We need a floor scrubber robot for schools, clinics and small supermarkets, sold through our cleaning catalogue and to contractors. They can't staff the evening clean, so it has to sweep up loose dirt, scrub and leave the floor dry in one pass. Plan on 1,000 a year. It'll list at about €14,000, so parts and assembly should land near €6,000. Go easy on tooling, because that volume pays it back slowly.

It carries 21 litres of clean water and 24 of waste, and runs three hours on a charge at 380 W average. I want a scrubbed path of at least 320 mm and 0.9 m/s or better. It goes through an 800 mm clear doorway, turns on the spot in a 1.1 m aisle and parks under a 950 mm bench. Keep it under 95 kg dry for the tail lift. School ramps are 1 in 12: it must climb them, and stay put there if the power fails, even with both tanks full. On the level it must stop within 0.6 m of losing power. Between rooms, nothing but wheels may be within 20 mm of the floor.

People will be around. It has to see chair legs and feet, stop if it touches someone, and let any bystander kill all motion at once. When it gets lost, staff push it away by hand, with up to 200 N. Whatever fills with dirt must empty without tools. Everything lives with splashes and detergent. It backs onto our dock: 25.6 V nominal battery, charging contacts centred 450 mm above the floor, water coupling at 329 mm.

**Design reasoning**

**What the ramp and the doorway demand**

The machine is budgeted at 85.5 kg dry. Someone will refill the clean tank without draining the other, so the worst case is 85.5 + 21 + 24 = 130.5 kg, or 1,280 N. A 1 in 12 ramp pulls back with 106 N, and 2% rolling resistance adds 26 N: 132 N to climb. By hand, 200 N arrives at the end of a raised handle.

**Decisions**

1. **Two tanks, stacked.** One tank with a membrane would save 21 litres of room, but the dirty membrane needs cleaning and replacing. Both tanks above the waist would put the clean water high too. So clean water sits low, wrapped round the chassis, and waste stands above it. The clean tank is also the lower body, which saves a set of covers.

2. **Tanks and large shells in rotomoulded HDPE, 5 mm thick.** Injection tools this large would never pay back at 1,000 a year. Rotomoulding scatters in size, so steel screwed to the tanks has slots: 11 mm upright ones at the waste tank, and radial ones at the clean tank. The tanks' screws go into closed moulded-in inserts, so none pierces a tank. Smaller covers need accurate edges and are injection-moulded ABS.

3. **A waste tank ribbed against its own suction.** The fan draws up to 9 kPa. On the 348 × 374 mm front wall that is 1,170 N, too much for flat HDPE, so three ring ribs 16 mm deep run round the tank. Whether they hold, warm and after years of creep, must be worked out and tested.

4. **Motors inside the wheels.** The 250 mm battery lies low between side plates 326 mm apart, leaving 38 mm a side. Even a 57 mm gear motor won't go in there. Direct-drive hub motors in 140 mm wheels need no such room. Climbing takes 132 / 2 × 0.07 = 4.6 Nm per wheel; each gives 5 Nm continuously and 12 Nm peak. At 137 rpm the machine does 1.0 m/s. The wheels steer by speed difference, with two castors in front.

5. **Brakes that need no power.** A 5 Nm spring-applied brake in each hub gives 2 × 5 / 0.07 = 143 N, against the ramp's 106 N. The key switch and stop button lie in series with both brakes and with a timed relay on our controller board, which holds the drive contactor's coil for another 0.5 s. Either drops the brakes at once; the motors help them, then lose their power, while the computer stays on.

6. **A roller instead of a disc.** From the front of the tyres to the nose there are 308 mm, less than even a 320 mm disc. A 68 mm roller, 366 mm long, fits and also throws dirt into a hopper behind it. Its 0.6 Nm motor drives through a 16:48 belt, for about 1.7 Nm at 800 rpm after losses. Two side brushes sweep 672 mm.

7. **Parallel links for deck and squeegee.** On a single arm from the same pivot, 24 mm of lift at the roller, 93 mm away, would tip the side brushes by 15°. Two 56 mm links keep them upright. The deck, estimated at 10 kg, drops 27 mm for 22.7 mm of actuator stroke: 98 × 27 / 22.7 = 117 N on average, from a 400 N self-locking actuator. A slotted eye lets deck and squeegee float on the floor. The same carrier serves both, but the squeegee must lift higher, on links and an actuator of its own.

8. **A squeegee that trails and gives way.** It is about 590 mm wide, 110 mm past the roller on each side. It swings ±15° in turns, and its support wheels let the lips lean 2.5 mm into the floor. Two knobs clamp it in open slots, so that a snag pulls it off; the force this takes is to be tested.

9. **The lidar at shin height.** On the roof it would look over chairs. It hangs in a slot, 41 to 54 mm high, between lower and upper body. Two 12 mm posts cross its view 195 mm away, each hiding about 3.5°. Cameras and sonars cover other heights.

10. **A bumper that rocks.** It floats on two sprung pins that can tilt, so a hit on one corner doesn't jam it. Travel is 6 mm. Its sensors switch after 1.5 mm, and the brakes slow the full machine at 143 / 130.5 = 1.1 m/s², so only below about 0.1 m/s does it stop within the other 4.5 mm. The controller therefore holds it to 0.05 m/s within 0.3 m of a person, or of anything that the other sensors can't tell from one: 0.05² / (2 × 1.1) = 1.1 mm, which leaves 3.4 mm, or 68 ms, for the brakes to bite. Down a ramp they slow it at only (143 - 106) / 130.5 = 0.28 m/s², and 0.05 m/s would use up all 4.5 mm. There it must creep at 0.03 m/s: 0.03² / (2 × 0.28) = 1.6 mm.

11. **A push handle with its own load path.** At 224 mm from the pivot, 200 N makes at most 45 Nm. If two latches share it at 25 mm radius, each pin sees 890 N, 2.5 mm out from its lever: 2.2 Nm. In a 6 mm pin that is about 105 MPa, and twice that if one latch alone engages, near the yield of soft 304. Pins and lever pivots are therefore 8 mm, which leaves 89 MPa for one latch alone. The notches are 5.5 mm deep, so that the pins bear in them at their full width. A steel yoke inside the plastic shell carries the push down to the upper tray.

12. **A folded stainless frame.** Laser-cut 3 to 6 mm sheet needs no dedicated tools and stands detergent. Side plates, bulkheads and main plate form a welded box round the battery; a rear spine steadies the upper half, whose weight stands on the clean tank. How far the HDPE settles under it is to be tested.

**Bought parts and leads**

- Motors, brakes, actuators, fan, pump, battery, sensors, castors and brushes are bought. The two circuit boards are our own.
- The battery holds 25.6 V × 45 Ah = 1,152 Wh.
- Each 8 mm wheel lead leaves through its axle's 10 mm bore. The harness climbs the spine, behind the lidar.
- Leads to deck and squeegee have slack, and most of those under the tanks plug into a sealed box. Console and rear cover unplug at the waist.
- Ribbed 32 mm hoses carry waste water and air.

**Putting it together**

1. Weld the chassis; add wheels, castors, links and actuators.
2. Fit pump, bumper and sensor strip, then the clean tank.
3. Hang in the battery; pin on the bench-built deck.
4. Add waist band, posts, upper tray and lidar.
5. Fit waste tank, electronics and fan; lower the shell over them.
6. Plug in through the open face, then close it. Finish with handle, rear cover, hoses, squeegee, roller and hopper.

**Getting at it later**

- Roller and hopper come out to the left by a knob each. With the handle out, the lid and debris basket lift out; waste drains by hose.
- Side brushes and squeegee lips need a key.
- The battery lowers on its tray after two screws, but the machine must be on a lift.

**Check against the brief**

- Sweep, scrub and dry in one pass: to be tested.
- 21 litres clean: to be tested by filling, and by pumping out, as the tank's two skirts lie below its outlet.
- 24 litres waste: met to the brim, at about 24.6. As working volume it is missed: the level switch stops the machine at about 19 litres, to keep water below the inlet. Tank, switch and inlet must rise 90 mm (6.4 litres over 212 × 338 mm, less about half a litre for a fourth rib), the machine to 918 mm.
- Three hours: met only with a new battery, 1,152 / 380 = 3.03 h. Missed as it ages: at 80% of its capacity it runs 2.4 h. It must hold 1,140 / 0.8 = 1,425 Wh when new. The box round the battery has no room for that, so a second pack of 1,425 - 1,152 = 273 Wh must go into the electronics bay, which rises with the waste tank. The real average draw is to be tested.
- Scrubbed path: met, 360 mm of bristles. Speed: met in the open, 1.0 m/s. Missed within 0.3 m of people, and of chair legs that the sensors can't tell from theirs, where it creeps at 0.05 m/s; how long a furnished room then takes is to be tested.
- Doorway: met, 672 mm over the side brushes. Aisle: met, at most 980 mm turning circle, brush tips included.
- Bench: met, 828 mm with the handle folded, and 918 mm with the taller waste tank.
- Dry mass: 85.5 kg as drawn. At the 11 kg battery's rate the second pack adds 11 × 273 / 1,152 = 2.6 kg, which leaves 6.9 kg for all other changes; to be weighed. Even at 95 kg, 140 kg with water, each wheel climbs with 4.6 × 140 / 130.5 = 4.9 Nm, and the machine stops in 0.5 × 140 / 143 = 0.49 m.
- Ramp: met on torque, both climbing (4.6 Nm a wheel, against 12 Nm peak) and holding (106 N, against 143 N). Grip on a wet ramp, and balance with nothing behind the drive wheels to lean on, are to be tested. Anti-tip wheels must go behind the axle, clear of a ramp's foot.
- Stop within 0.6 m: met if the brakes bite within 0.14 s, to be tested: 0.5 × 130.5 × 1.0² / 143 = 0.46 m, plus 0.14 m for their delay.
- 20 mm clearance: met on flat floors, 24 mm. Missed where a ramp begins or ends: worst at its foot, where the squeegee, 255 mm behind the axle, comes down to 24 - 255 / 12 = about 3 mm, or less when it is swung aside. Swung aside it reaches 273 mm back, so its lift must exceed 20 + 273 / 12 = 43 mm; the deck's, with brush tips 110 mm ahead of where the castors touch the floor, 20 + 110 / 12 = 29 mm. The 56 mm links and 30 mm actuator can't lift the squeegee so far; it needs longer-travel ones.
- Seeing legs and feet: to be tested, with the posts' blind strips and the rear, where the waist hides the lidar's view.
- Stop on touch: met only in front, from 27 to 152 mm above the floor, and within the bumper's travel only at creeping speed. Missed at the sides and back, which have no touch sensor. Both need touch-sensing edges, also on the squeegee, which stands out past the body. Near people the machine creeps at 0.05 m/s, or 0.03 m/s down a ramp, if its sensors see them.
- Kill all motion: met for power, which the stop button cuts to every motor after 0.5 s. On its brakes alone the machine would roll up to 0.46 m, or 65 / (143 - 106) = 1.8 m down a ramp. In that half second the wheel motors add up to 2 × 12 / 0.07 = 343 N, but the tyres can't pass on all 143 + 343 = 486 N. With the centre of mass estimated at 70 mm ahead of the axle and 300 mm up, and the castors touching the floor 284 mm ahead, the drive wheels carry 1,280 × 214 / 284 = 965 N at rest, and less as braking shifts weight forward. At a friction of 0.6, on a dry floor, they hold 0.6 × 965 / (1 + 0.6 × 300 / 284) = 354 N, which makes it 65 / 354 = 0.18 m, or 65 / (354 - 106) = 0.26 m down a ramp. While scrubbing they run in the wet ahead of the squeegee; how far the machine rolls on a wet floor is to be tested. If a fault keeps the motors driving until the relay cuts them, it goes 0.5 m further: 0.5 + 0.46 = 0.96 m, or 0.5 + 1.8 = 2.3 m down a ramp. The roller's driver brakes the roller meanwhile, and the controller switches side brushes and lifts off at once. Missed for "at once": the machine still rolls that far, and the fan runs down in its housing. Stronger brakes must shorten the roll, and the buyer must say how much may remain. Missed for "any bystander": the only button is at the rear, 545 mm behind the nose, and people in front need a second one there.
- 200 N push: met at the latches; yoke and tray are to be tested. With power, pulling the handle out frees the brakes. Let go on a ramp, it would run away: a grip lever must free them only while held. A dead machine drags at about 143 + 26 = 169 N on the level. Up a ramp it takes 169 + 106 = 275 N: missed, so the brakes need a hand release.
- Emptying without tools: met for hopper, basket and waste tank; the clean-water strainer is to be tested.
- Splashes: seals and gaskets are in place; to be tested. So are ABS and polycarbonate in the buyer's detergents, which can crack them under stress.
- Dock: met for height, contacts at 450 mm and coupling at 329 mm. The squeegee stands about 27 mm further back than the contacts, so whether the dock reaches over it is to be tested.
- Cost: not costed. Parts and assembly must be, against the €6,000, and so must the moulds for 18 different ABS pieces, on top of it, before release. Rotomoulding, sheet metal, the tank as body and the shared lift carrier serve it.

**Next**

1. Work out and draw the taller waste tank, the second pack, the anti-tip wheels, the longer lifts, the touch-sensing edges, the grip lever, the front stop button and the stronger brakes with their hand release; the model that follows has none of them yet.
2. Release waits for all of them, for the costing and for the tests.

design.py (build123d, millimetres) builds the pieces and their assembly, and ends with product, the parts list, where each made piece names the folder of its shop programs. Its other words: bodies: what moves as one, the first standing still; joins: how the copies of a body hold; joints: a tree, each at 0 in the pose drawn; stops: copies that meet at the end of a range; loops: pins that close a linkage; couples: gears, screws, belts and cables; rolls: how it runs on the floor; springs: their two ends; cables: drawn only; order: each copy with the way it comes from, and how far; show: about six seconds of the product at work; along: threaded on before the wire is fixed; slings: cloth or cord fast to two bodies; carries: the load of its use; yearly: how many are made in a year; spec: the ratings, loads, sizes and flows of such a product; drives: what moves each axis. Part 1 of 6:

FILE: design.py
"""Autonomous floor scrubber: X forward, Y left, Z up; the origin is on the floor under the drive axle. Deck and squeegee stand raised."""
import math
from functools import cache

from build123d import *


SIDES = (1, -1)  # left, right
FORE, AFT, LEFT, RIGHT, UP, DOWN = (1, 0, 0), (-1, 0, 0), (0, 1, 0), (0, -1, 0), (0, 0, 1), (0, 0, -1)
ROTO_WALL, WALL, THIN_WALL = 5, 3, 2.5  # rotomoulded, injection-moulded large and small
INSIDE_R, ROOT_R, STEP_R = 1.5, 0.8, 0.6  # inside corners of injection mouldings: between walls, at ribs and bosses, at low steps
SHEET, PLATE, MAIN_T, BEAM_T, FOOT = 3, 4, 5, 6, 3  # FOOT: the flanges of bought units
BARB, STRETCH = 0.3, 1.05  # the catches of pushed-in fittings, and hose ends on their spigots
BEND_R = {3: 4, 4: 5, 5: 6, 6: 7}  # inside radius by thickness
CLEAR = {3: 3.4, 4: 4.5, 5: 5.5, 6: 6.6, 8: 9}  # clearance holes
PILOT = 3.3  # for 4.2 thread-forming screws
INSERT_D, INSERT_L, INSERT_END_R, INSERT_BLEND = 9, 12, 2.5, 1.5  # closed M4 inserts, moulded into the rotomoulded walls
SLOT_L = 11  # upright slots take up the scatter of the rotomouldings' heights where steel is screwed to them
FLOOR_SLOT, WAIST_SLOT, WINDOW_SLOT = (9, 4.8), (7, 4.8), (4.6, 3.6)  # for the shrinkage of clean tank and face window; ISO 273 coarse wide
GROMMET_LIP, TANK_SEALS = 1.5, {8: (12, 7.2), 16: (20, 15.2), 25: (30, 24.1), 32: (37, 31)}  # by the fitting's stem: hole and bore, squeezed 17%

# Lower body, which is the clean water tank. Outlines are corners (u, v) or (u, v, radius), anticlockwise.
FLOOR_Z, SHOULDER_Z, CROWN, WAIST_TOP = 190, 268, 10, 340
BODY_HALF, FLARE_HALF, TUNNEL_HALF, NOTCH_HALF, NOTCH_X = 215, 221, 172, 48, -97
NOSE_X, NOSE_R, BROW_X, BROW_R = 366, 455, 346, 1140
BODY_SIDE = [(-128, 115), (-66, 115), (-40, 151, 55), (119, 151), (146, FLOOR_Z, 7), (400, FLOOR_Z), (400, 300), (-152, 300)]
BODY_HEEL, BODY_R = (-125.4, 95), 8
FLARE_SIDE = [(-130, 60), (170, 60), (170, 189), (-74, 189, 110)]
FLARE_BLEND = 13
WAIST_PLAN = [(209, 58, 30), (69, 176, 60), (27, 184, 20), (12, 197, 20), (-133, 197, 10)]
WAIST_NOTCH, WAIST_BLEND = [(WAIST_PLAN[-1][0], 62, 10), (-83, 62, 8)], 4
HATCH_X, HATCH_Y, HATCH_D, COCK = 292, 50, 50, (-88, 194)
PROBE_D, PROBE_L = 8, 140  # the level sensor reaches from the waist's top down to the outlet
POST_X, POST_Y, POST_D = 316, 187, 12
BLOCK_WALL, BLOCK_SEAT, BLOCK_DISH = 4, 2.7, (9, 14)  # each screw sits in a dish
LOWER_BLOCK = [(264, 228, 9), (600, 228), (600, 444), (303, 444)], [(160, 228, 9), (500, 228), (500, 444), (106, 444)]  # from the side, from the front
UPPER_BLOCK = [(274, 100), (600, 100), (600, 362), (274, 362, 9)], [(158, 100), (500, 100), (500, 362), (158, 362, 9)]

# Sensor strip, bumper and pods
STRIP_HALF, STRIP_NOSE, STRIP_Z, STRIP_DRAFT, STRIP_BEVEL = 218, 371, (147, 189), 1, 0.8
STRIP_SIDE = [(119, STRIP_Z[0]), (248, STRIP_Z[0]), (256, 154), (400, 154), (400, 200), (156, 200)]
SONAR_X, SONAR_Y, SONAR_Z, SONAR_D = (232, 266), 17, 168, 18
BUMPER_X, BUMPER_HALF, BUMPER_BOW, BUMPER_Z, BUMPER_BACK = 378, 166, 2600, (27, 152), 350
SHUT_OFF = 0.06  # the lean of open edges along which a mould's halves shut on each other
POD_PLAN = [(251, 100, 20), (376, 100, 20), (376, 285, 50), (251, 285, 50)]
POD_SEAM = [(240, 40), (276, 40), (278, 110, 200), (288, 160), (240, 160)]
POD_ROWS, POD_TOP, POD_SKIRT_Y = [(46, 0), (80, 2), (115, 5.5), (145, 11)], 152, 228  # height and inset

# Waist band, light strip, upper shell, hood
BAND_PLAN, BAND_Z, BAND_LEAN = [(333, 203, 12), (-153, 214, 10)], (322, 396), 3
LIGHT_H, LIGHT_T, LIGHT_END = 10, 5, -107
SHELL_Z, SHELL_TOP, FACE_X, SHELL_TRIM, SHELL_R = 408, 724, 332, 9, 6.5
SHELL_HEEL, SHELL_NAPE, SHELL_CREST = (-155, SHELL_Z), (-115, 686), (-72, SHELL_TOP)
SHELL_SIDE = [(-156, SHELL_Z - SHELL_TRIM), (FACE_X, SHELL_Z - SHELL_TRIM), (FACE_X, 712, 14), (322, SHELL_TOP, 8), (*SHELL_CREST, 14), (*SHELL_NAPE, 14)]
PANEL_SIDE, PANEL_Y, PANEL_SLOPE = [(-176, 320), (348, 320), (278, 697, 52), (93, 722, 400), (-107, 718, 46)], 200, 0.95
APEX, CREASE_TOP, CHEEK_FORE, CHEEK_AFT = (93, 222, 547), (93, 212, 712), (FACE_X, 203, SHELL_Z), (-155, 214, SHELL_Z)
FACE_OPENING = [(-130, 424, 4), (130, 424, 4), (130, 655, 8), (104, 697, 8), (-104, 697, 8), (-130, 655, 8)]
WINDOW = [(-147, 411, 8), (147, 411, 8), (137, 703, 14), (-137, 703, 14)]
WINDOW_X, FACE_SEAL, FACE_PANE = FACE_X + SHEET, (5, 4), (76, 18)  # window and face plate are the door of the electronics bay
FACE_CAMERA_Z, LAMP_Y, LAMP_Z, MATRIX, MATRIX_Z = (641, 682), 110, 640, (256, 176), 516
BADGE_X, BADGE_Z, BADGE_D, BADGE_SCREWS, BADGE_T, GRILLE_T, SPEAKER_HOLE = 211, 626, 92, 50, 2, 1, 50
BADGE_WING = [(-20, 30), (-31, 54, 2), (-80, 56, 3), (-45, -8)]
HOOD_CHIN, HOOD_TIP, HOOD_PEAK, HOOD_R = (322, SHELL_TOP), (354, 767), (294, 823), 6.5
HOOD_SIDE = [(107, SHELL_TOP), HOOD_CHIN, HOOD_TIP, HOOD_PEAK, (228, 804, 150), (120, 770), (107, 758)]
HOOD_BELT, HOOD_RIDGE, HOOD_KEEL = [(106, 152, 757), (252, 167, 766), (350, 144, 770)], (240, 134, 806), (250, 150, SHELL_TOP)
HOOD_OPENING = [(290, 70, 15), (150, 70, 15)]
CAMERA, CAMERA_SCREWS, LENS_PITCH, LENS_HOLE, CAMERA_WINDOW, CAMERA_GASKET_T = (90, 24, 20), 78, 24, 14, (98, 28, 2), 1

# Waste tank, lid and basket
WASTE_X, WASTE_HALF, WASTE_R, TRAY_Z = (-97, 125), 174, 8, WAIST_TOP + SHEET
SHELL_UNDER, TOP_GASKET, TOP_GASKET_T = SHELL_TOP - ROTO_WALL, [(84, 162, 14), (-55, 162, 14)], 2
WASTE_TOP = SHELL_UNDER - 0.8 * TOP_GASKET_T
WASTE_SIDE = [(WASTE_X[0], TRAY_Z), (WASTE_X[1], TRAY_Z), (WASTE_X[1], WASTE_TOP), (-57, WASTE_TOP), (WASTE_X[0], 683)]
RIBS_Z, RIB_DEPTH, RIB_FLOOR, RIB_FLANK, RIB_EASE = (436, 504, 572), 16, 10, 52, 4  # ring ribs carry the suction
MOUTH, GASKET, GASKET_T = [(66, 134, 12), (-36, 134, 12)], (5, 13), 5  # the gasket lies between these distances from the mouth
GASKET_Z = WASTE_TOP - 0.32 * GASKET_T  # the suction draws the lid down on the foam
LID_PLAN, LID_GRIPS, LID_H, LID_PLAY = [(103, 164, 14), (-72, 164, 14)], [(45, 176, 4), (-20, 176, 4)], 14, 0.4
DOME_SIDE, DOME_HALF = [(-42, 735), (66, 735), (50, 763, 6), (-23, 763, 6)], 118
BASKET_PLAN, BASKET_DEPTH = [(-35, 48, 12), (65, 48, 12), (65, 133, 12), (-35, 133, 12)], 110
INLET_Y, INLET_Z, OUTLET_Y, OUTLET_Z = 112, 657, -100, 680
FULL_Z = 630  # the level switch stops the machine before the water reaches the inlet's sill
DRAIN_Y, DRAIN_Z, DRAIN_TIP, DRAIN_BORE, DRAIN_CUFF = -63, 359.5, -155, 20, 24  # a moulded spigot, level with the tank's floor

# Console, ears and handle
PIVOT_X, PIVOT_Z, HANDLE_SWING = -135, 790, 140
NECK_Y, NECK_T, EAR_Y, EAR_TAPER = 165, 20, 246, 2.5
NECK_SIDE = [(*SHELL_NAPE, 14), (-76, 720.5, 1), (-100, 745, 20), (-99, 800, 12), (-122, 809, 14), (-156, 806, 14), (-160, 750, 30), (-148, 716, 30),
             (-120.2, 650, 1)]
EAR_WINDOW = [(-154, 733), (-144, 705), (-115, 700), (-89, 749), (-108, 759)]  # the neck's way through the ear's wall, which ends square
NECK_WAY = [(NECK_Y - 1, -1.6), (NECK_Y + NECK_T + 0.3, -0.4)]  # its depth and inset
EAR_SIDE = [(-97, 828, 16), (-160, 828, 100), (-209, 821, 14), (-214, 792, 12), (-198, 776, 14), (-209, 738, 14), (-126, 709, 22), (-91, 760, 40)]
EAR_FACET = [(-131, EAR_Y, 822), (-166, EAR_Y, 735), (-212, 214, 800)]
EAR_SCREWS, TAIL_LAMP = [(-107, 783), (-120, 749)], ((-121, 809), (-150, 742), 15)
KEY_Y, KEY_Z, KEY_D, KEY_THREAD, KEY_RIB = -190, 783, 12, 8, -190
CONSOLE_HALF, SCREEN_TOP, SCREEN_FOOT = 126, (-133, 826), (-204, 753)
CONSOLE_SIDE = [(*SHELL_CREST, 8), (-80, 780, 60), (-100, 826, 20), (*SCREEN_TOP, 12), (*SCREEN_FOOT, 10), (-175, 730, 8), (-183, 707, 12), (-146, 693, 20),
                (-109.3, 691, 8)]
SCREEN, SCREEN_Y, STOP_Y = (124, 66), -28, 82
HUB_D, HUB_W, HUB_BORE, HUB_GAP, MAGNET_R, MAGNET_ANGLE = 76, 28, 10, 5, 16, 180
TUBE_D, TUBE_WALL, GRIP_D, GRIP_START, HANDLE_R, HANDLE_RISE = 25, 1.5, 35, (-86, -52), 50, 3
HANDLE_START, HANDLE_KNEE, HANDLE_DROP, HANDLE_LEG, REST_X = -124, -8, 12, 98, 86
HANDLE_Y, LATCH_Y = NECK_Y - PLATE - HUB_GAP - HUB_W / 2, NECK_Y - PLATE - HUB_GAP / 2
YOKE_SPAN, YOKE_FOOT = (8, 49.5), (-117, 402)  # the yoke takes the handle's push from the necks down to the tray

# Handle latches, about the pivot. Each lever's pin runs in a track of the ear plate, and springs into a notch when the handle is out
LATCH_R, LATCH_ARM, LATCH_ANGLE, LATCH_TURN, LATCH_PIN, LATCH_PLAY = 25, 17, -100, 19, 8, 0.3
LATCH_SIDE, PADDLE = [(-20, -37, 7), (91, -38, 5.5), (91, -26, 5.5), (34, -24, 30), (14, -11, 7), (0, -11, 7)], (84, -32)
LATCH_SPRING_D, LATCH_SPRING_WIRE, LATCH_SPRING_SEAT, LATCH_SPRING_FREE = 6, 0.7, 8.5, 15

# Rear cover and hoses
COVER_HALF, COVER_X, COVER_SLOPE = 89, -222, [(-210, 511), (-166, 686)]
COVER_SIDE = [(-90, 690), (*COVER_SLOPE[1], 6), (*COVER_SLOPE[0], 6), (COVER_X, 488, 8), (COVER_X, 313, 6), (-200, 295, 6), (-90, 289)]
COVER_BEVELS = [[(-150, 88, 686), (-166, 72, 686), (-197, 88, 511)], [(-212, 88, 488), (COVER_X, 74, 488), (-212, 88, 313)]]
COVER_RIM = [(-156, 280), (-80, 280), (-80, 700), (-113, 700), SHELL_HEEL, (-156, 400)]
HOSE_D, HOSE_CORE, HOSE_BORE, HOSE_PITCH, SIGHT_Y, SIGHT_D = 40, 36, 32, 8, -195, 10
DRAIN_UP_Y, HOSE_BEND, HOSE_OFF, HOSE_X, HOSE_JOIN_Z = -138, 26, 31, -176, 250
FILLER_AT, FILLER_D, FILLER_BORE, FILLER_SCREWS = (46, 370), 40, 34, [(-18, 20), (18, -20)]  # the hand filler's sill lies above the full tank
FILL_BORE, FILL_D, FILL_X, FILL_Y, CLAMP_W = 25, 31, -200, 75, 9
COVER_SOCKET_D, CONSOLE_SOCKET_D, SOCKET_OUT, SOCKET_IN, ISOLATOR_BUSH, ISOLATOR_STUDS, DOCK_WAY = 32, 20, 15, 12, 12, 12, 12
# The cover socket's contacts: the battery's plus goes out to the isolator and comes back switched; battery, power board and dock share minus
PLUS_POLE, SWITCHED_POLE, MINUS_POLE, USB_POLE = (-4, -6), (-4, 6), (4, -3), (11, 0)
BATTERY_MINUS, BOARD_MINUS = ((MINUS_POLE[0], MINUS_POLE[1] + side * 3) for side in (-1, 1))  # two leads side by side on one contact

# Chassis but for its side plates
SIDE_Y, SIDE_T, BOX_X, BOX_Z, PLATE_Z = 163, 5, (-100, 75), 40, FLOOR_Z - MAIN_T
SIDE_PLATE = [(-118, BOX_Z, 4), (78, BOX_Z, 4), (78, 84, 4), (86, 92, 4), (86, 114, 4), (94, 122, 4), (94, 150, 8), (128, 170, 6), (128, PLATE_Z),
              (-100, PLATE_Z), (-118, 160, 8)]
SIDE_HOLES = [(-108, 52, 6.6), (50, 143, 5), (68, 135, 9), (83, 134, 6.6)]
MAIN_PLATE = [(352, 60, 10), (338, 130, 10), (300, 203, 10), (152, 203, 6), (152, SIDE_Y + SIDE_T, 6), (BOX_X[0], SIDE_Y + SIDE_T, 3)]
STRIP_TAB = 6.5  # the main plate's tabs end this far under the sensor strip's screws
SPINE_Z, SPINE_DEPTH, CHEEK_Y = (80, 422), 32, 40
BEAM_X, BEAM_HALF = (270, 342), 150
CASTER_X, CASTER_Y, CASTER_H, CASTER_D, CASTER_W, CASTER_TRAIL, CASTER_HOLES = 306, 110, 88, 63, 25, 22, (38, 54)
BATTERY, BATTERY_X, HARNESS_Y, HARNESS_Z, FEED_WAY = (150, 250, 128), -12.5, 181, 180, (-139, 86)
BATTERY_PLUG = (52, 143, 60)  # in the battery
TRAY_PLAN, TRAY_HALF, TRAY_LIP = [(323, 195, 7), (294, 195, 2), (294, 186), (-143, 186, 4)], 193, 412
PANEL_Y_SPAN, PANEL_TOP = (-20, 168), 702
# The bumper floats: its pins tilt in the front bushes and slide sideways in the guide strip, so that a hit on a pod rocks it about the far pin
BUMPER_BEAM_X, BUMPER_TRAVEL, BUMPER_ROCK, GUIDE_Y, GUIDE_Z, GUIDE_SLOT, SENSOR_PITCH = 360, 6, 1.2, 75, 122, (14, 8.3), 1
SPRING_D, SPRING_WIRE, SPRING_FITTED = 12, 1, BUMPER_BEAM_X - PLATE - BEAM_X[1] - 1
FAN_X, FAN_D, FAN_H, EXHAUST_D, LIDAR_X, LIDAR_D, LIDAR_Z = 215, 120, 95, 58, 261, 44, 283
CONTROLLER, POWER_BOARD, BOARD_T, BOARD_EDGE, STANDOFF_H = (150, 100), (110, 80), 1.6, 5, 10
PANEL_GAP = 3  # the waste tank's wall breathes behind the panel, which is tied only to its stiff top edge
CONTROLLER_PLUGS = {"waste level": (-56, 42), "computer": (-38, 42), "matrix": (-18, 42), "lamps": (2, 42), "stop": (22, 42), "clean level": (44, 42),
                    "drives": (-54, -42), "coil": (-38, -40), "strip": (-26, -42), "brakes": (-13, -40), "trunk": (13, -40), "supply": (50, -42)}
POWER_PLUGS = {"wheels": (4, -33), "roller": (-16, -33), "fan": (-36, -33), "drive bus": (38, -10), "logic": (32, 32), "computer": (-36, 33),
               "controller": (-14, 33)}

# Hub motors: heights along the axle from the side plate's outer face. The cover is set on liquid gasket and the lead is potted in the axle
WHEEL_R, RIM_R, RIM_BORE_R, RIM_Z, RIM_FLOOR, COVER_TOP, COVER_PCD = 70, 63.5, 56.5, (12, 49), 16, 57, 120
AXLE_THREAD, AXLE_FLATS, AXLE_BORE, STATOR_SEAT = 20, 17, 10, (26, 36)
LEAD_D, LEAD_HOLE, LEAD_Z, LEAD_ANGLE = 8, 9, 27.5, 40  # the lead leaves the axle's bore on a slant
BACK_IRON, POLE_MAGNET = 2.5, (2, 9.6, 22)  # the rotor's steel ring, and each of its 30 NdFeB magnets
# The brake's body is screwed to the stator, and its disc rides on two flats of the rim's boss
DRUM_R, POCKET_R, POCKET_Z, BOSS_R, BOSS_FLATS, BRAKE_R, BRAKE_Z, DISC_R, DISC_Z, BRAKE_PCD = 60, 54, 5.5, 25, 44, 51.5, (6.5, 19.3), 45, (8.5, 11), 46
RIM_SECTION = [(17.5, 2.5), (18, 2), (DRUM_R - 1, 2), (DRUM_R, 3), (DRUM_R, RIM_Z[0]), (RIM_R - 0.8, RIM_Z[0]), (RIM_R, RIM_Z[0] + 0.8), (RIM_R, RIM_Z[1] - 0.3),
               (RIM_R - 0.3, RIM_Z[1]), (RIM_BORE_R + 0.5, RIM_Z[1]), (RIM_BORE_R, RIM_Z[1] - 0.5),
               (RIM_BORE_R, 20), (RIM_BORE_R - 2, 20), (RIM_BORE_R - 2, RIM_FLOOR), (19, RIM_FLOOR), (18.49, RIM_FLOOR - 0.5), (18.49, 9), (16.5, 9), (16.5, 7),
               (17.5, 7)]
COVER_SECTION = [(0, 55), (11.5, 55), (11.5, 54), (13.99, 54), (13.99, 47.5), (14.5, 47), (RIM_BORE_R - 0.55, 47), (RIM_BORE_R - 0.05, 47.5),
                 (RIM_BORE_R - 0.05, RIM_Z[1]), (65.5, RIM_Z[1]), (65.5, 52), (64.5, 53), (55.5, 53), (49, COVER_TOP), (0, COVER_TOP)]
AXLE_SECTION = [(0, 32), (AXLE_BORE / 2, 29), (AXLE_BORE / 2, -16), (6, -17), (9, -17), (AXLE_THREAD / 2, -16), (AXLE_THREAD / 2, 0), (12, 0), (12.5, 1),
                (12.5, RIM_FLOOR), (14, RIM_FLOOR), (14, STATOR_SEAT[0]), (12.02, STATOR_SEAT[0]), (12.02, STATOR_SEAT[1]),
                (9.5, STATOR_SEAT[1] + 2.5), (9.5, 47), (7.5, 47), (7.5, 53.5), (7, 54), (0, 54)]

# Lifts: both have the same links, carrier and actuator
LIFT, LINK_L, LINK_GAP, LINK_HALF, PIN_D, CARRIER_PIN_Z = 24, 56, 38, 38.2, 8, 28
LINK_WEB = 17  # from a link's pins to the back of its web; the webs of a pair face each other
DECK_RISE, SQUEEGEE_RISE = 17, 12  # of the links' free ends over their pivots, as they stand raised
DECK_DROP, SQUEEGEE_DROP = 27, 28  # the lowest that each can hang: past LIFT, the bristles flex and wear and the lips lean
LUG_REACH, LUG_Y, FLOAT, SWING, SWING_STOP_R, SWING_STOP_D = 16, 8.2, 12, 15, 21, 8
DECK_PIVOT, SQUEEGEE_PIVOT, DECK_ANCHOR, SQUEEGEE_ANCHOR = (92, 117), (-118, 100), (178, PLATE_Z - LUG_REACH), (-119, 248)
DECK_LUG_REACH, DECK_LUG_SET = 20, 15  # the deck's actuator pulls at two lugs on the hood's front, this far under its bend
BUSH_FLANGE, SWING_PLAY = 1, 0.6  # the squeegee hangs on its washer, with this end play under the carrier

# Brush deck: one roller with a hopper behind it; each comes out to the left by its blue knob
DECK_HALF, DECK_Z, ROLLER_X, ROLLER_Z, ROLLER_D, ROLLER_L = 184, (33, 106), 185, 58, 68, 366
DECK_HOOD = [(247, DECK_Z[0]), (227, 90), (203, DECK_Z[1]), (89, DECK_Z[1]), (89, DECK_Z[0]), (112, DECK_Z[0])]
DECK_SIDE = [(69, 32, 6.9), (252, 32, 2), (237, 70, 4), (340, 70), (340, 112, 10), (312, 140, 10), (200, 140, 8), (186, 120, 6),
             (186, DECK_Z[1], 2), (82, DECK_Z[1], 3), (82, 46, 3), (69, 46, 6.9)]
DECK_WINDOW = [(234, 89, 5), (300, 89, 8), (300, 124, 8), (213, 124, 5), (213, 106, 5)]
ROLLER_DOOR = [(163, DECK_Z[0], 3), (249, DECK_Z[0], 3), (222, 104, 42), (143, 104, 2), (143, 68, 3)]
DOOR_PINS, DOOR_MAGNETS, HOPPER_MAGNETS = [(238, 42), (149, 82), (130, 97)], [(230, 57), (214, 91), (156, 94)], [(100, 97.5), (116, 97.5)]
DOOR_MAGNET_D, HOPPER_SCREW = 10, (131, 48)
HOPPER_X, HOPPER_Z, HOPPER_SILL, HOPPER_KNOB = (93, 139), (36, 88), 69, (115, 69)
HOPPER_MOUTH = [(-172, HOPPER_SILL), (172, HOPPER_SILL), (175, 95), (-175, 95)]
WIPER, WIPER_HALF = [(138.8, 68), (138.6, 48), (146, 44), (158, 24), (160, 25)], 178
KNOB_D, KNOB_H, DRIP_X, DRIP_SIZE, DRIP_PITCH = 42, 16, 196, 12, 46
BELT_PITCH, BELT_TEETH, BELT_W, TEETH, BELT_C, BELT_ANGLE = 3, 87, 9, (16, 48), 81.05, 105  # 3GT, 3 to 1
PULLEY_HUB, PULLEY_L, MOTOR_D, MOTOR_L, MOTOR_PCD, HOUSING_PCD, BELT_SET = 7.5, 20.2, 57, 90, 38, 34, 2
BELT_COVER = [(147, 30.5, 6), (223, 30.5, 6), (223, 78, 30), (185, 163, 22), (136, 163, 22), (136, 118, 20), (147, 80, 20)]
BELT_COVER_H, BELT_COVER_SCREWS = 25, [(155.5, 39), (214.5, 39), (144.8, 110)]
BELT_CAP = [(150, 33.5, 4), (220, 33.5, 4), (220, 84, 34), (150, 84, 34)]
HOUSING_SECTION = [(14.5, 0), (19.6, 0), (20, 0.4), (20, 23.5), (19.5, 24), (12.5, 24), (12, 23.5), (12, 19), (11, 19), (11, 16), (13.99, 16), (13.99, 0.5)]
SPINDLE_SECTION = [(0, -23), (4.5, -23), (5, -22.5), (5, -4), (5.6, -4), (6, -3.5), (6, -1.3), (5, -1.3), (5, -0.05), (6, -0.05), (6, 16), (7.4, 16), (8, 17),
                   (8, 25), (9.9, 25), (9.9, 44.5), (8.9, 45.5), (0, 45.5)]  # its end stops the brush's core short of housing and side plate
SPINDLE_FLAT = (-13, -4.5)
STUB_SECTION = [(0, 0), (7.6, 0), (8, 0.4), (8, 10), (6, 10), (6, 17.5), (5.5, 18), (0, 18)]
CUP_SECTION = [(0, 20), (11, 20), (11, 18), (13.99, 18), (13.99, 10.5), (14.5, 10), (20.9, 10), (20.9, 27), (18.9, 30), (0, 30)]
BRUSH_X, BRUSH_Y, BRUSH_D, TUFTS, BRUSH_MOTOR_Z, SHAFT_OFFSET, BRUSH_PIN_R = 318, 258, 156, 18, 66, 7, 9
BRUSH_HUB_TOP, BRUSH_HUB_FLOOR = 60, 47  # the ends of the bore for the motor's shaft
BRUSH_HUB_SECTION = [(0, 39), (5.5, 39), (5.95, 39.5), (5.95, 44), (12, 44), (12, BRUSH_HUB_TOP - 0.5), (11.5, BRUSH_HUB_TOP), (0, BRUSH_HUB_TOP)]

# Squeegee: two lips on arcs that close toward the ends
SQUEEGEE_HALF, BAR_Z, LIP_Z, STRAP_Z, LIP_T, STRAP_T = 295, (42, 62), (LIFT, 60), (44, 60), 3, 1.5
REAR_ARC, FRONT_ARC = (-252, 612, -1), (-212, 934, 1)  # X at the middle, radius, the way it faces
REAR_SCREWS_Y, FRONT_SCREWS_Y, LIP_SLOTS, LIP_SLOT = (45, 150, 250), (60, 175, 232), 16, (4, 8)
STRAP_NOTCHES_Y, STRAP_NOTCH = (95, 180, 220, 275), (4, 5)
PORT_X, PORT_BORE, PORT_PLAN, PORT_TOP, SPIGOT_TOP = -233, 25, [(-212.5, 58, 6), (-255, 58, 6)], 92, 110
WALL_ROLLER, CLAMP_KNOB, SUPPORT_WHEEL = (-177, 279), (-224, 100), (-173, 116, 48.5)  # the wheels let the lips lean 2.5 into the floor
SWING_ARM = [(-141, 26, 12), (-161, 60, 20), (-161, 107), (-188, 107), (-204, 120, 6), (-238, 120, 5), (-238, 66, 5), (-210, 66, 4)]
WALL_ROLLER_SECTION = [(4.1, 0), (8, 0), (8, 7), (21, 7), (22, 8), (22, 38.5), (21, 39.5), (4.1, 39.5)]
SUPPORT_WHEEL_SECTION = [(4.1, 0), (8, 0), (8, 2), (20, 2), (22, 4), (22, 13.5), (20, 15.5), (4.1, 15.5)]


# ---------------------------------------------------------------- sketches and features that recur

def whole(half):
    """The outline whose left half is given from front to rear."""
    return [*half, *((u, -v, *r) for u, v, *r in reversed(half))]


def outline(corners, inset=0.0):
    """A sketch through anticlockwise corners, rounded by their radii and moved inward by inset."""
    edges, ends = [], []
    for a, b, c in zip([corners[-1], *corners], corners, [*corners[1:], corners[0]]):
        at = Vector(*b[:2])
        come, go = (at - Vector(*a[:2])).normalized(), (Vector(*c[:2]) - at).normalized()
        turn = math.atan2(come.cross(go).Z, come.dot(go))
        inward = Vector(0, 0, 1).cross(come + go).normalized()
        at += inward * (inset / math.cos(turn / 2))
        r = max(b[2] - math.copysign(1, turn) * inset, 0.4) if b[2:] and b[2] else 0
        reach, bulge = r * math.tan(abs(turn) / 2), r * (1 / math.cos(turn / 2) - 1)
        ends.append((at - come * reach, at + inward * math.copysign(bulge, turn), at + go * reach))
    for this, following in zip(ends, [*ends[1:], ends[0]]):
        if (this[0] - this[2]).length > 1e-6:
            edges.append(Edge.make_three_point_arc(*this))
        if (this[2] - following[0]).length > 1e-6:
            edges.append(Edge.make_line(this[2], following[0]))
    return Face(Wire(edges))


def oblong(u0, u1, v0, v1, r=0):
    return [(u0, v0, r), (u1, v0, r), (u1, v1, r), (u0, v1, r)]


def plan(corners, z0, z1, inset=0.0, mode=Mode.ADD):
    """Extrudes an outline in X and Y from z0 to z1."""
    extrude(Plane.XY.offset(z0) * outline(corners, inset), amount=z1 - z0, dir=UP, mode=mode)


def flank(corners, y0, y1, inset=0.0, mode=Mode.ADD):
    """Extrudes an outline in X and Z from y0 to y1."""
    extrude(Plane.XZ.offset(-y0) * outline(corners, inset), amount=y1 - y0, dir=LEFT, mode=mode)


def across(corners, x0, x1, inset=0.0, mode=Mode.ADD):
    """Extrudes an outline in Y and Z from x0 to x1."""
    extrude(Plane.YZ.offset(x0) * outline(corners, inset), amount=x1 - x0, dir=FORE, mode=mode)


def tapered(corners, rows, on=Plane.XY, mode=Mode.ADD, ruled=True):
    """Lofts an outline through rows of (height over the plane, inset)."""
    loft([on.offset(height) * outline(corners, inset) for height, inset in rows], ruled=ruled, mode=mode)


def turned(profile, mode=Mode.ADD):
    """Revolves an outline in radius and height about Z."""
    revolve(Plane.XZ * outline(profile), Axis.Z, mode=mode)


def facet(points, inside):
    """The plane through three points, looking away from inside."""
    a, b, c = map(Vector, points)
    normal = (b - a).cross(c - a).normalized()
    return Plane(a, z_dir=normal if normal.dot(a - Vector(inside)) > 0 else -normal)


def flipped(points, side):
    return [(x, side * y, z) for x, y, z in points]


def seat(at, out):
    """Where a screw's head or a fitting bears; its Z looks out of the work, its X lies level."""
    level = Vector(UP).cross(Vector(out))
    return Plane(at, level if level.length > 1e-6 else FORE, out).location


def slope_seat(a, b, part, y=0):
    """A seat so far along the side a to b of an anticlockwise outline in X and Z."""
    return seat((a[0] + (b[0] - a[0]) * part, y, a[1] + (b[1] - a[1]) * part), (b[1] - a[1], 0, a[0] - b[0]))


def spread(at, spots, lift=0.0):
    return [at * Pos(u, v, lift) for u, v in spots]


def grid(w, h):
    return [(u * w / 2, v * h / 2) for u in SIDES for v in SIDES]


def circle(d, count, start=0):
    return [(d / 2 * math.cos(a), d / 2 * math.sin(a)) for a in (math.radians(start + 360 * k / count) for k in range(count))]


def drill(seats, d, depth, start=-1.0):
    """Holes that begin start under each seat and end depth under it."""
    with Locations(*(at * Pos(0, 0, -(start + depth) / 2) for at in seats)):
        Cylinder(d / 2, depth - start, mode=Mode.SUBTRACT)


def slot(seats, length, width, depth, upright=True):
    """Slots through sheet under each seat."""
    with BuildSketch() as shape:
        SlotOverall(length, width, rotation=90 * upright)
    for at in seats:
        extrude(Plane(at).offset(1) * shape.sketch, amount=-depth - 1, mode=Mode.SUBTRACT)


def radial_slots(seats, length, width, depth):
    """Slots that point to the middle of their pattern: it stays centred, and its screws go in however far a moulding has shrunk."""
    centre = sum((at.position for at in seats), Vector()) / len(seats)
    for at in seats:
        out, spoke = Plane(at).z_dir, at.position - centre
        slot([Plane(at.position, spoke - out * spoke.dot(out), out).location], length, width, depth, upright=False)


def peg(seats, d, z0, z1):
    with Locations(*(at * Pos(0, 0, (z0 + z1) / 2) for at in seats)):
        Cylinder(d / 2, z1 - z0)


def folded(line, t):
    """The section of sheet t thick that lies left of the line, with the brake's radius at each corner."""
    points, near, far = [Vector(*p) for p in line], [], []
    for k, at in enumerate(points):
        come = (at - points[k - 1]).normalized() if k else (points[1] - at).normalized()
        go = (points[k + 1] - at).normalized() if k < len(points) - 1 else come
        turn = math.atan2(come.cross(go).Z, come.dot(go))
        other = at + Vector(0, 0, 1).cross(come + go).normalized() * (t / math.cos(turn / 2))
        radii = (0, 0) if abs(turn) < 1e-6 else (BEND_R[t] + t, BEND_R[t])[::1 if turn > 0 else -1]
        near.append((at.X, at.Y, radii[0]))
        far.append((other.X, other.Y, radii[1]))
    return near + far[::-1]


def slope_of(a, b):
    return math.degrees(math.atan2(b[1] - a[1], b[0] - a[0]))


def polar(centre, r, angle):
    return centre[0] + r * math.cos(math.radians(angle)), centre[1] + r * math.sin(math.radians(angle))


def hose_run(points, bend_r):
    """Straights (start, end) and bends (start, middle, end) along the points."""
    points, runs = [Vector(p) for p in points], []
    here = points[0]
    for a, b, c in zip(points, points[1:], points[2:]):
        come, go = (b - a).normalized(), (c - b).normalized()
        half = math.radians(come.get_angle(go)) / 2
        start, end = b - come * bend_r * math.tan(half), b + go * bend_r * math.tan(half)
        runs += [(here, start)] * ((start - here).length > 1e-6) + [(start, b + (go - come).normalized() * bend_r * (1 / math.cos(half) - 1), end)]
        here = end
    return [*runs, (here, points[-1])]


def tube(points, bend_r, d, bore):
    """Sweeps a tube along the points."""
    path = Wire([Edge.make_line(*run) if len(run) == 2 else Edge.make_three_point_arc(*run) for run in hose_run(points, bend_r)])
    start = Plane(path @ 0, z_dir=path % 0)
    sweep(Face(Wire.make_circle(d / 2, start), [Wire.make_circle(bore / 2, start)]), path)


def creases(part, inside=None):
    """The edges in which two faces meet at an angle; with inside, only the inside corners or only the outside ones."""
    normals = {}
    for face in part.faces():
        for edge in face.edges():
            normals.setdefault(edge, []).append(face.normal_at(edge @ 0.5))
    return ShapeList(edge for edge, (a, *b) in normals.items() if b and a.get_angle(b[0]) > 5
                     and inside in (None, part.is_inside(edge @ 0.5 + (a - b[0]).normalized() * 0.1)))


def hollow(skin, wall):
    """A rotomoulded piece: its skin less the same skin a wall further in."""
    add(skin(0))
    add(skin(wall), mode=Mode.SUBTRACT)


# ---------------------------------------------------------------- places of units and screws

def on_flank(spots, y, side):
    return [seat((x, side * y, z), (0, side, 0)) for x, z in spots]


def on_top(spots, z, out=UP):
    return [seat((x, y, z), out) for x, y in spots]


def on_end(spots, x, out):
    return [seat((x, y, z), out) for y, z in spots]


def paired(spots):
    return [(x, side * y) for side in SIDES for x, y in spots]


def raised(seats, by):
    return [at * Pos(0, 0, by) for at in seats]


def on_plane(plane, x, z):
    n, o = plane.z_dir, plane.origin
    return seat((x, o.Y - (n.X * (x - o.X) + n.Z * (z - o.Z)) / n.Y, z), n)


def on_nose(nose, radius, y, z, lean=0.0):
    """A seat on a front that is an arc in plan, and leans back by lean."""
    x = math.sqrt(radius ** 2 - y ** 2)
    return seat((nose - radius + x, y, z), (x / radius, y / radius, lean))


def on_strip(x, y, z):
    """A seat on the sensor strip: on its side at x, or with x None on its nose at y."""
    lean = math.tan(math.radians(STRIP_DRAFT))
    back = (z - STRIP_Z[0]) * lean
    if x is None:
        return on_nose(STRIP_NOSE - back, NOSE_R + STRIP_NOSE - NOSE_X - back, y, z, lean)
    return seat((x, y * (STRIP_HALF - back), z), (0, y, lean))


def on_back(y, z):
    """A seat on the shell's sloping back."""
    return slope_seat(SHELL_NAPE, SHELL_HEEL, (SHELL_NAPE[1] - z) / (SHELL_NAPE[1] - SHELL_Z), y)


def under_nape(along, depth):
    """X and Z so far down the shell's nape from its crest, and so deep under its outside."""
    slope = slope_of(SHELL_CREST, SHELL_NAPE)
    return polar(polar(SHELL_CREST, along, slope), depth, slope + 90)


def swung(spot, angle=0):
    """X and Z of a spot of the handle's hub, with the handle so far out."""
    return polar((PIVOT_X, PIVOT_Z), math.hypot(*spot), slope_of((0, 0), spot) + angle)


def on_arc(arc, ys, z, off):
    x, r, way = arc
    return [seat((x + r - math.sqrt(r * r - y * y), y, z), (way * math.sqrt(r * r - y * y), -way * y, 0)) * Pos(0, 0, off)
            for y in (s * y for s in SIDES for y in ys)]


def inward(at, wall):
    """The seat on the other side of a wall."""
    return at * Pos(0, 0, -wall) * Rot(180, 0, 0)


def aimed(start, end):
    """X from start to end, both given in X and Z."""
    return Pos(start[0], 0, start[1]) * Rot(0, -slope_of(start, end), 0)


def linkage(pivot, rise, way):
    """The lower and upper pins on the chassis, then those on the carrier."""
    return [(pivot[0] + way * dx, pivot[1] + dz + up) for dx, dz in ((0, 0), (math.sqrt(LINK_L ** 2 - rise ** 2), rise)) for up in (0, LINK_GAP)]


DECK_PINS, SQUEEGEE_PINS = linkage(DECK_PIVOT, DECK_RISE, 1), linkage(SQUEEGEE_PIVOT, SQUEEGEE_RISE, -1)
DECK_FRONT = slope_of(DECK_HOOD[1], DECK_HOOD[0])
DECK_LUG_FOOT = polar(DECK_HOOD[1], DECK_LUG_SET, DECK_FRONT)
DECK_EYE, SQUEEGEE_EYE = polar(DECK_LUG_FOOT, DECK_LUG_REACH, DECK_FRONT + 90), SQUEEGEE_PINS[3]
LIFTS = ((DECK_PINS, DECK_ANCHOR, DECK_EYE), (SQUEEGEE_PINS, SQUEEGEE_ANCHOR, SQUEEGEE_EYE))
SWING_X, SWING_TOP = SQUEEGEE_PINS[2][0], SQUEEGEE_PINS[2][1] - CARRIER_PIN_Z
SWING_BOSS_TOP = SWING_TOP - SWING_PLAY - BUSH_FLANGE
CARRIERS = [Pos(DECK_PINS[2][0], 0, DECK_Z[1]), Pos(SWING_X, 0, SWING_TOP) * Rot(0, 0, 180)]
CARRIER_SCREWS = [(18, 24), (18, -24)]
WHEELS = [seat((0, side * (SIDE_Y + SIDE_T), WHEEL_R), (0, side, 0)) for side in SIDES]
LEAD_EXIT = Pos(0, 0, LEAD_Z) * Rot(0, -LEAD_ANGLE, 0)
CASTERS = [Pos(CASTER_X, side * CASTER_Y, CASTER_H) for side in SIDES]
DECK_OUT = DECK_HALF + SHEET
MOTOR_XZ = polar((ROLLER_X, ROLLER_Z), BELT_C, BELT_ANGLE)
MOTOR, SPINDLE = on_flank([MOTOR_XZ, (ROLLER_X, ROLLER_Z)], DECK_HALF, -1)
HOUSING = SPINDLE * Rot(180, 0, 0)
IDLER = seat((ROLLER_X, DECK_OUT, ROLLER_Z), RIGHT)
BELT_R = [teeth * BELT_PITCH / (2 * math.pi) for teeth in TEETH]
BELT_SKEW = math.asin((BELT_R[1] - BELT_R[0]) / BELT_C)
BELT_PHASE = [BELT_ANGLE + 270 + math.degrees(BELT_SKEW + run / r) for r, run in zip(BELT_R, (BELT_PITCH / 2, BELT_C * math.cos(BELT_SKEW) - BELT_PITCH / 2))]
PULLEYS = [at * Pos(0, 0, SHEET + 1) * Rot(0, 0, phase) for at, phase in zip((MOTOR, SPINDLE), BELT_PHASE)]
DRIVE_END = SPINDLE * Rot(0, 0, BELT_PHASE[1]) * Rot(180, 0, 0)
BRUSHES = [Pos(BRUSH_X, side * BRUSH_Y, 0) * Rot(0, 0, 90 * side) for side in SIDES]
BRUSH_MOTOR_SCREWS = [(u - SHAFT_OFFSET, v) for u, v in circle(31, 4, 45)]
KNOBS = [*on_flank([(ROLLER_X, ROLLER_Z), HOPPER_KNOB], DECK_OUT + SHEET, 1), *on_top(paired([CLAMP_KNOB]), BAR_Z[1] + PLATE)]
SONARS = [*(on_strip(x, side, SONAR_Z) for side in SIDES for x in SONAR_X), *(on_strip(None, side * SONAR_Y, SONAR_Z) for side in SIDES)]
BADGES = [on_plane(facet(flipped((APEX, CREASE_TOP, CHEEK_FORE), side), (90, 0, 550)), BADGE_X, BADGE_Z) for side in SIDES]
FACE_CAMERAS = on_end([(0, z) for z in FACE_CAMERA_Z], FACE_X, FORE)
HOOD_CAMERAS = [slope_seat(HOOD_TIP, HOOD_PEAK, 0.5) * Pos(0, 0, -ROTO_WALL), slope_seat(HOOD_CHIN, HOOD_TIP, 0.5) * Pos(0, 0, -ROTO_WALL)]
REAR_CAMERA = slope_seat(COVER_SLOPE[1], COVER_SLOPE[0], 0.5) * Pos(0, 0, -WALL)
CAMERA_GASKETS = [*raised(HOOD_CAMERAS, ROTO_WALL), *raised([REAR_CAMERA], WALL)]
CAMERA_WINDOWS = raised(CAMERA_GASKETS, 0.8 * CAMERA_GASKET_T)
CAMERA_SPOTS, LENS_SPOTS = [(side * CAMERA_SCREWS / 2, 0) for side in SIDES], [(k * LENS_PITCH, 0) for k in (-1, 0, 1)]
MATRIX_AT, MATRIX_SPOTS = seat((FACE_X, 0, MATRIX_Z), FORE), grid(MATRIX[0] - 12, MATRIX[1] - 12)
LAMPS, LAMP_SPOTS = on_end([(side * LAMP_Y, LAMP_Z) for side in SIDES], FACE_X, FORE), [(0, 17), (0, -17)]
SCREEN_AT, STOP_AT = (slope_seat(SCREEN_TOP, SCREEN_FOOT, 0.48, y) for y in (SCREEN_Y, STOP_Y))
SCREEN_SPOTS = grid(SCREEN[0] + 12, SCREEN[1] - 12)
DOCK, COUPLING, FILLER = on_end([(0, 450), (0, 329), FILLER_AT], COVER_X, AFT)
FILL_TAIL = slope_seat(BODY_SIDE[-1], BODY_HEEL, 0.3, FILL_Y)
ISOLATOR = slope_seat(COVER_SLOPE[0], (COVER_X, 488), 0.5)
KEY = seat((KEY_RIB - 0.1, KEY_Y, KEY_Z), AFT)
TAIL_LAMPS = [on_flank([[(a + b) / 2 for a, b in zip(*TAIL_LAMP[:2])]], EAR_Y, side)[0] * Rot(0, 0, -side * slope_of(*TAIL_LAMP[:2])) for side in SIDES]
TAIL_LAMP_L = round(math.dist(*TAIL_LAMP[:2])) + TAIL_LAMP[2]
HUBS = [Pos(PIVOT_X, side * HANDLE_Y, PIVOT_Z) * Rot(90, 0, 0) for side in SIDES]
HANDLE_TIP = polar((HANDLE_KNEE, PIVOT_Z + HANDLE_RISE), HANDLE_LEG, -HANDLE_DROP)
EAR_PLATE_SCREWS, HUB_PIN, HUB_MAGNET = [(-134, 729), (-147, 746)], (24, HANDLE_RISE), polar((0, 0), MAGNET_R, MAGNET_ANGLE)
LATCH_PIVOT = polar((0, 0), math.hypot(LATCH_R, LATCH_ARM), LATCH_ANGLE)
LATCH_SHUT = LATCH_ANGLE + 180 - slope_of((0, 0), (LATCH_ARM, LATCH_R))  # square to the radius, so that no push on the handle opens it
LATCH_FREE, LATCH_POCKET = (polar(LATCH_PIVOT, LATCH_ARM, LATCH_SHUT + turn) for turn in (LATCH_TURN, LATCH_TURN / 2))
LATCH_SPRING_AT = Rot(0, 0, slope_of((0, 0), LATCH_FREE)) * seat((LATCH_SPRING_SEAT, 0, 0), FORE)
LATCH_SPRING_FITTED = round(math.hypot(*LATCH_FREE) - LATCH_PIN / 2 - LATCH_SPRING_SEAT, 2)
PANEL_X = WASTE_X[1] + PANEL_GAP + SHEET
WHEEL_DRIVER, CONTROLLER_AT, COMPUTER = on_end([(85, 392), (80, 485), (80, 592)], PANEL_X, FORE)
BRUSH_DRIVER, POWER_AT, CONTACTOR, LOGIC_FUSE, FAN = on_top([(205, 55), (232, 138), (272, 62), (308, 80), (FAN_X, OUTLET_Y)], TRAY_Z)
JUNCTION_BOX = seat((196, 88, PLATE_Z), DOWN)
PUMP, VALVE, STRAINER = on_end([(-105, 148), (72, 148), (128, 148)], BOX_X[0], AFT)
UNITS = {"wheel driver": (WHEEL_DRIVER, grid(140, 50)), "computer": (COMPUTER, grid(140, 70)), "brush driver": (BRUSH_DRIVER, [(0, 27), (0, -27)]),
         "contactor": (CONTACTOR, [(0, 27), (0, -27)]), "logic fuse": (LOGIC_FUSE, [(0, 22), (0, -22)]),
         "fan": (FAN, circle(FAN_D + 18, 3, 75)), "pump": (PUMP, [(20, -30), (-30, -30)]), "valve": (VALVE, [(0, 28), (0, -28)]),
         "strainer": (STRAINER, [(22, 28), (-22, 28)]),
         "junction box": (JUNCTION_BOX, [(0, 32), (0, -32)])}
UNIT_FOOT = {name: 4 if name == "junction box" else FOOT for name in UNITS}
UNIT_THREAD = {name: 4 if name in ("pump", "valve", "strainer", "junction box") else 3 for name in UNITS}  # M4 in plate, M3 in sheet
FINNED = {"computer": (126, 84, 48), "wheel driver": (126, 64, 36), "brush driver": (52, 42, 40)}
BOARDS = [(at, grid(size[0] - 2 * BOARD_EDGE, size[1] - 2 * BOARD_EDGE)) for at, size in ((CONTROLLER_AT, CONTROLLER), (POWER_AT, POWER_BOARD))]
STANDOFFS = [s for at, spots in BOARDS for s in spread(at, spots, -SHEET)]
COCKS = on_top(paired([COCK]), BODY_SIDE[0][1], DOWN)  # they empty the tank's two skirts, which lie below its outlet
LEVEL_SENSORS = [seat((-113, 100, WAIST_TOP), UP), seat((WASTE_X[1], -45, FULL_Z), FORE)]
VENT = seat((-113, -100, WAIST_TOP), UP)
HANDLE_SENSORS = [on_flank([swung(HUB_MAGNET, HANDLE_SWING)], CONSOLE_HALF, side)[0] for side in SIDES]
BARBS = [seat((-118, 128, FLOOR_Z), DOWN), seat((WAIST_PLAN[-1][0], 78, 308), AFT), slope_seat(BODY_SIDE[-1], BODY_HEEL, 0.64, SIGHT_Y)]  # outlet, dock, sight tube
DRIP_INLET, OUTLET = seat((DRIP_X, -70, DECK_Z[1] + DRIP_SIZE), UP), seat((WASTE_X[1], OUTLET_Y, OUTLET_Z), FORE)
INLET, DRAIN = seat((WASTE_X[0], INLET_Y, INLET_Z), AFT), seat((DRAIN_TIP, DRAIN_Y, DRAIN_Z), AFT)
HATCH = seat((HATCH_X, HATCH_Y, SHOULDER_Z + CROWN - CROWN * (HATCH_Y / BODY_HALF) ** 2), (0, 2 * CROWN * HATCH_Y, BODY_HALF ** 2))
TRAY_PINS = on_end([(side * 110, 58) for side in SIDES], BOX_X[1], FORE)
PROXIMITY, BUFFERS = (on_end([(side * y, z) for side in SIDES], BEAM_X[1], FORE) for y, z in ((105, 132), (138, 110)))
GUIDE_SLOTS = on_end([(side * GUIDE_Y, GUIDE_Z) for side in SIDES], BEAM_X[0] - SHEET, AFT)
CLIPS = [on_back(INLET_Y, 578), on_back(DRAIN_UP_Y, 578), on_back(DRAIN_UP_Y, 484)]
WAIST_CLIP = seat((WAIST_PLAN[-1][0], INLET_Y, 295), AFT)
BAND_CHEEKS = [facet(flipped([(*BAND_PLAN[0][:2], BAND_Z[1]), (*BAND_PLAN[1][:2], BAND_Z[1]), (BAND_PLAN[0][0], BAND_PLAN[0][1] - BAND_LEAN, BAND_Z[0])], side),
                     (0, 0, 360)) for side in SIDES]
BAND_FRONT = ((BAND_PLAN[0][0] - BAND_LEAN, BAND_Z[0]), (BAND_PLAN[0][0], BAND_Z[1]))
BAND_REAR = ((BAND_PLAN[1][0], BAND_Z[1]), (BAND_PLAN[1][0] + BAND_LEAN, BAND_Z[0]))

COVER_SOCKET, CONSOLE_SOCKET = slope_seat(*BAND_REAR, 0.62), slope_seat(*BAND_REAR, 0.21, -25)
BAND_BOSSES, BUMPER_BOSSES = paired([(140, 176), (288, 140)]), [(side * y, z) for side in SIDES for y, z in ((40, 82), (135, 126))]
POD_SCREWS, PORT_SCREWS = [(284, 192), (312, 178)], paired([(-233, 42)])

B3x6, B3x8, B3x12, B3x20, B4x8, B4x10, B4x12, B4x16, B4x25 = (f"Button screw M{size}" for size in "3x6 3x8 3x12 3x20 4x8 4x10 4x12 4x16 4x25".split())
B5x8, B5x10, B5x12, B5x16, B5x20, B6x10 = (f"Button screw M{size}" for size in "5x8 5x10 5x12 5x16 5x20 6x10".split())
C3x8, H5x16, T4x13 = "Countersunk screw M3x8", "Hexagon screw M5x16", "Tapping screw 4.2x13"
SIDE_NAMES = dict(zip(SIDES, ("left", "right")))
SCREWS = {  # what is fastened: the screw and its seats. Screws in metal are set with thread-locker, but for those of the squeegee's knobs
    "casters": (B6x10, [s for at in CASTERS for s in spread(at * Rot(180, 0, 0), grid(*CASTER_HOLES), 2.5)]),
    "battery": (B5x10, spread(seat((BATTERY_X, 0, BOX_Z), DOWN), grid(110, 220))),
    "battery tray": (B5x8, on_end([(side * 70, 55) for side in SIDES], BOX_X[0] - SHEET, AFT)),
    **{f"{SIDE_NAMES[side]} wheel cover": (B3x12, spread(at, circle(COVER_PCD, 6, 30), 53)) for side, at in zip(SIDES, WHEELS)},
    **{f"{SIDE_NAMES[side]} brake": (B4x16, spread(at, circle(BRAKE_PCD, 4, 45), STATOR_SEAT[1])) for side, at in zip(SIDES, WHEELS)},
    "deck carrier": (B5x16, spread(CARRIERS[0], CARRIER_SCREWS, SHEET)),
    "spindle housing": (C3x8, spread(SPINDLE, circle(HOUSING_PCD, 4, 45), SHEET)),
    "roller motor": (B4x8, spread(MOTOR, circle(MOTOR_PCD, 4, 45), SHEET)),
    "belt cover": (B3x20, on_flank(BELT_COVER_SCREWS, DECK_OUT + 17, -1)),
    "brush motors": (B3x8, [s * Rot(180, 0, 0) for at in BRUSHES for s in spread(at, BRUSH_MOTOR_SCREWS, BRUSH_MOTOR_Z - SHEET)]),
    **{f"{SIDE_NAMES[side]} brush": (B5x10, on_top([(BRUSH_X, side * BRUSH_Y)], 36, DOWN)) for side in SIDES},
    "door knob": (H5x16, raised(KNOBS[:1], WALL)), "hopper knob": (H5x16, raised(KNOBS[1:2], WALL)), "squeegee knobs": (H5x16, raised(KNOBS[2:], WALL)),
    "hopper door": (B3x12, on_flank([HOPPER_SCREW], DECK_OUT + SHEET, 1)),
    "rear lip": (B4x12, on_arc(REAR_ARC, REAR_SCREWS_Y, 52, LIP_T + STRAP_T)),
    "front lip": (B4x12, on_arc(FRONT_ARC, FRONT_SCREWS_Y, 52, LIP_T + STRAP_T)),
    "suction port": (B4x12, on_top(PORT_SCREWS, BAR_Z[1] + WALL)),
    "bumper": (T4x13, on_end(BUMPER_BOSSES, BUMPER_BEAM_X - PLATE, AFT)),
    "guide strip": (B4x8, on_end([(side * 48, GUIDE_Z) for side in SIDES], BEAM_X[0] - SHEET, AFT)),
    "pods": (B4x8, on_top(paired(POD_SCREWS), POD_TOP)),
    "sensor strip": (B4x8, [*(on_strip(191, side, 170) for side in SIDES), *(on_strip(None, side * 178, 170) for side in SIDES)]),
    "clean tank": (B4x12, on_top(paired([(58, 135), (-84, 135)]), PLATE_Z, DOWN)),
    "lower blocks": (B4x12, raised([s for side in SIDES for s in (*on_flank([(281, 245)], BODY_HALF, side), on_nose(NOSE_X, NOSE_R, side * 174, 245))],
                                   BLOCK_SEAT)),
    "upper blocks": (B4x10, raised([s for side, cheek in zip(SIDES, BAND_CHEEKS)
                                    for s in (on_plane(cheek, 291, 348), slope_seat(*BAND_FRONT, 0.35, side * 174))], BLOCK_SEAT)),
    "posts": (B5x10, on_top(paired([(POST_X, POST_Y)]), TRAY_Z)),
    "band": (T4x13, on_top(BAND_BOSSES, TRAY_Z)),
    "tray": (B4x12, on_top(paired([(185, 14)]), TRAY_Z)),
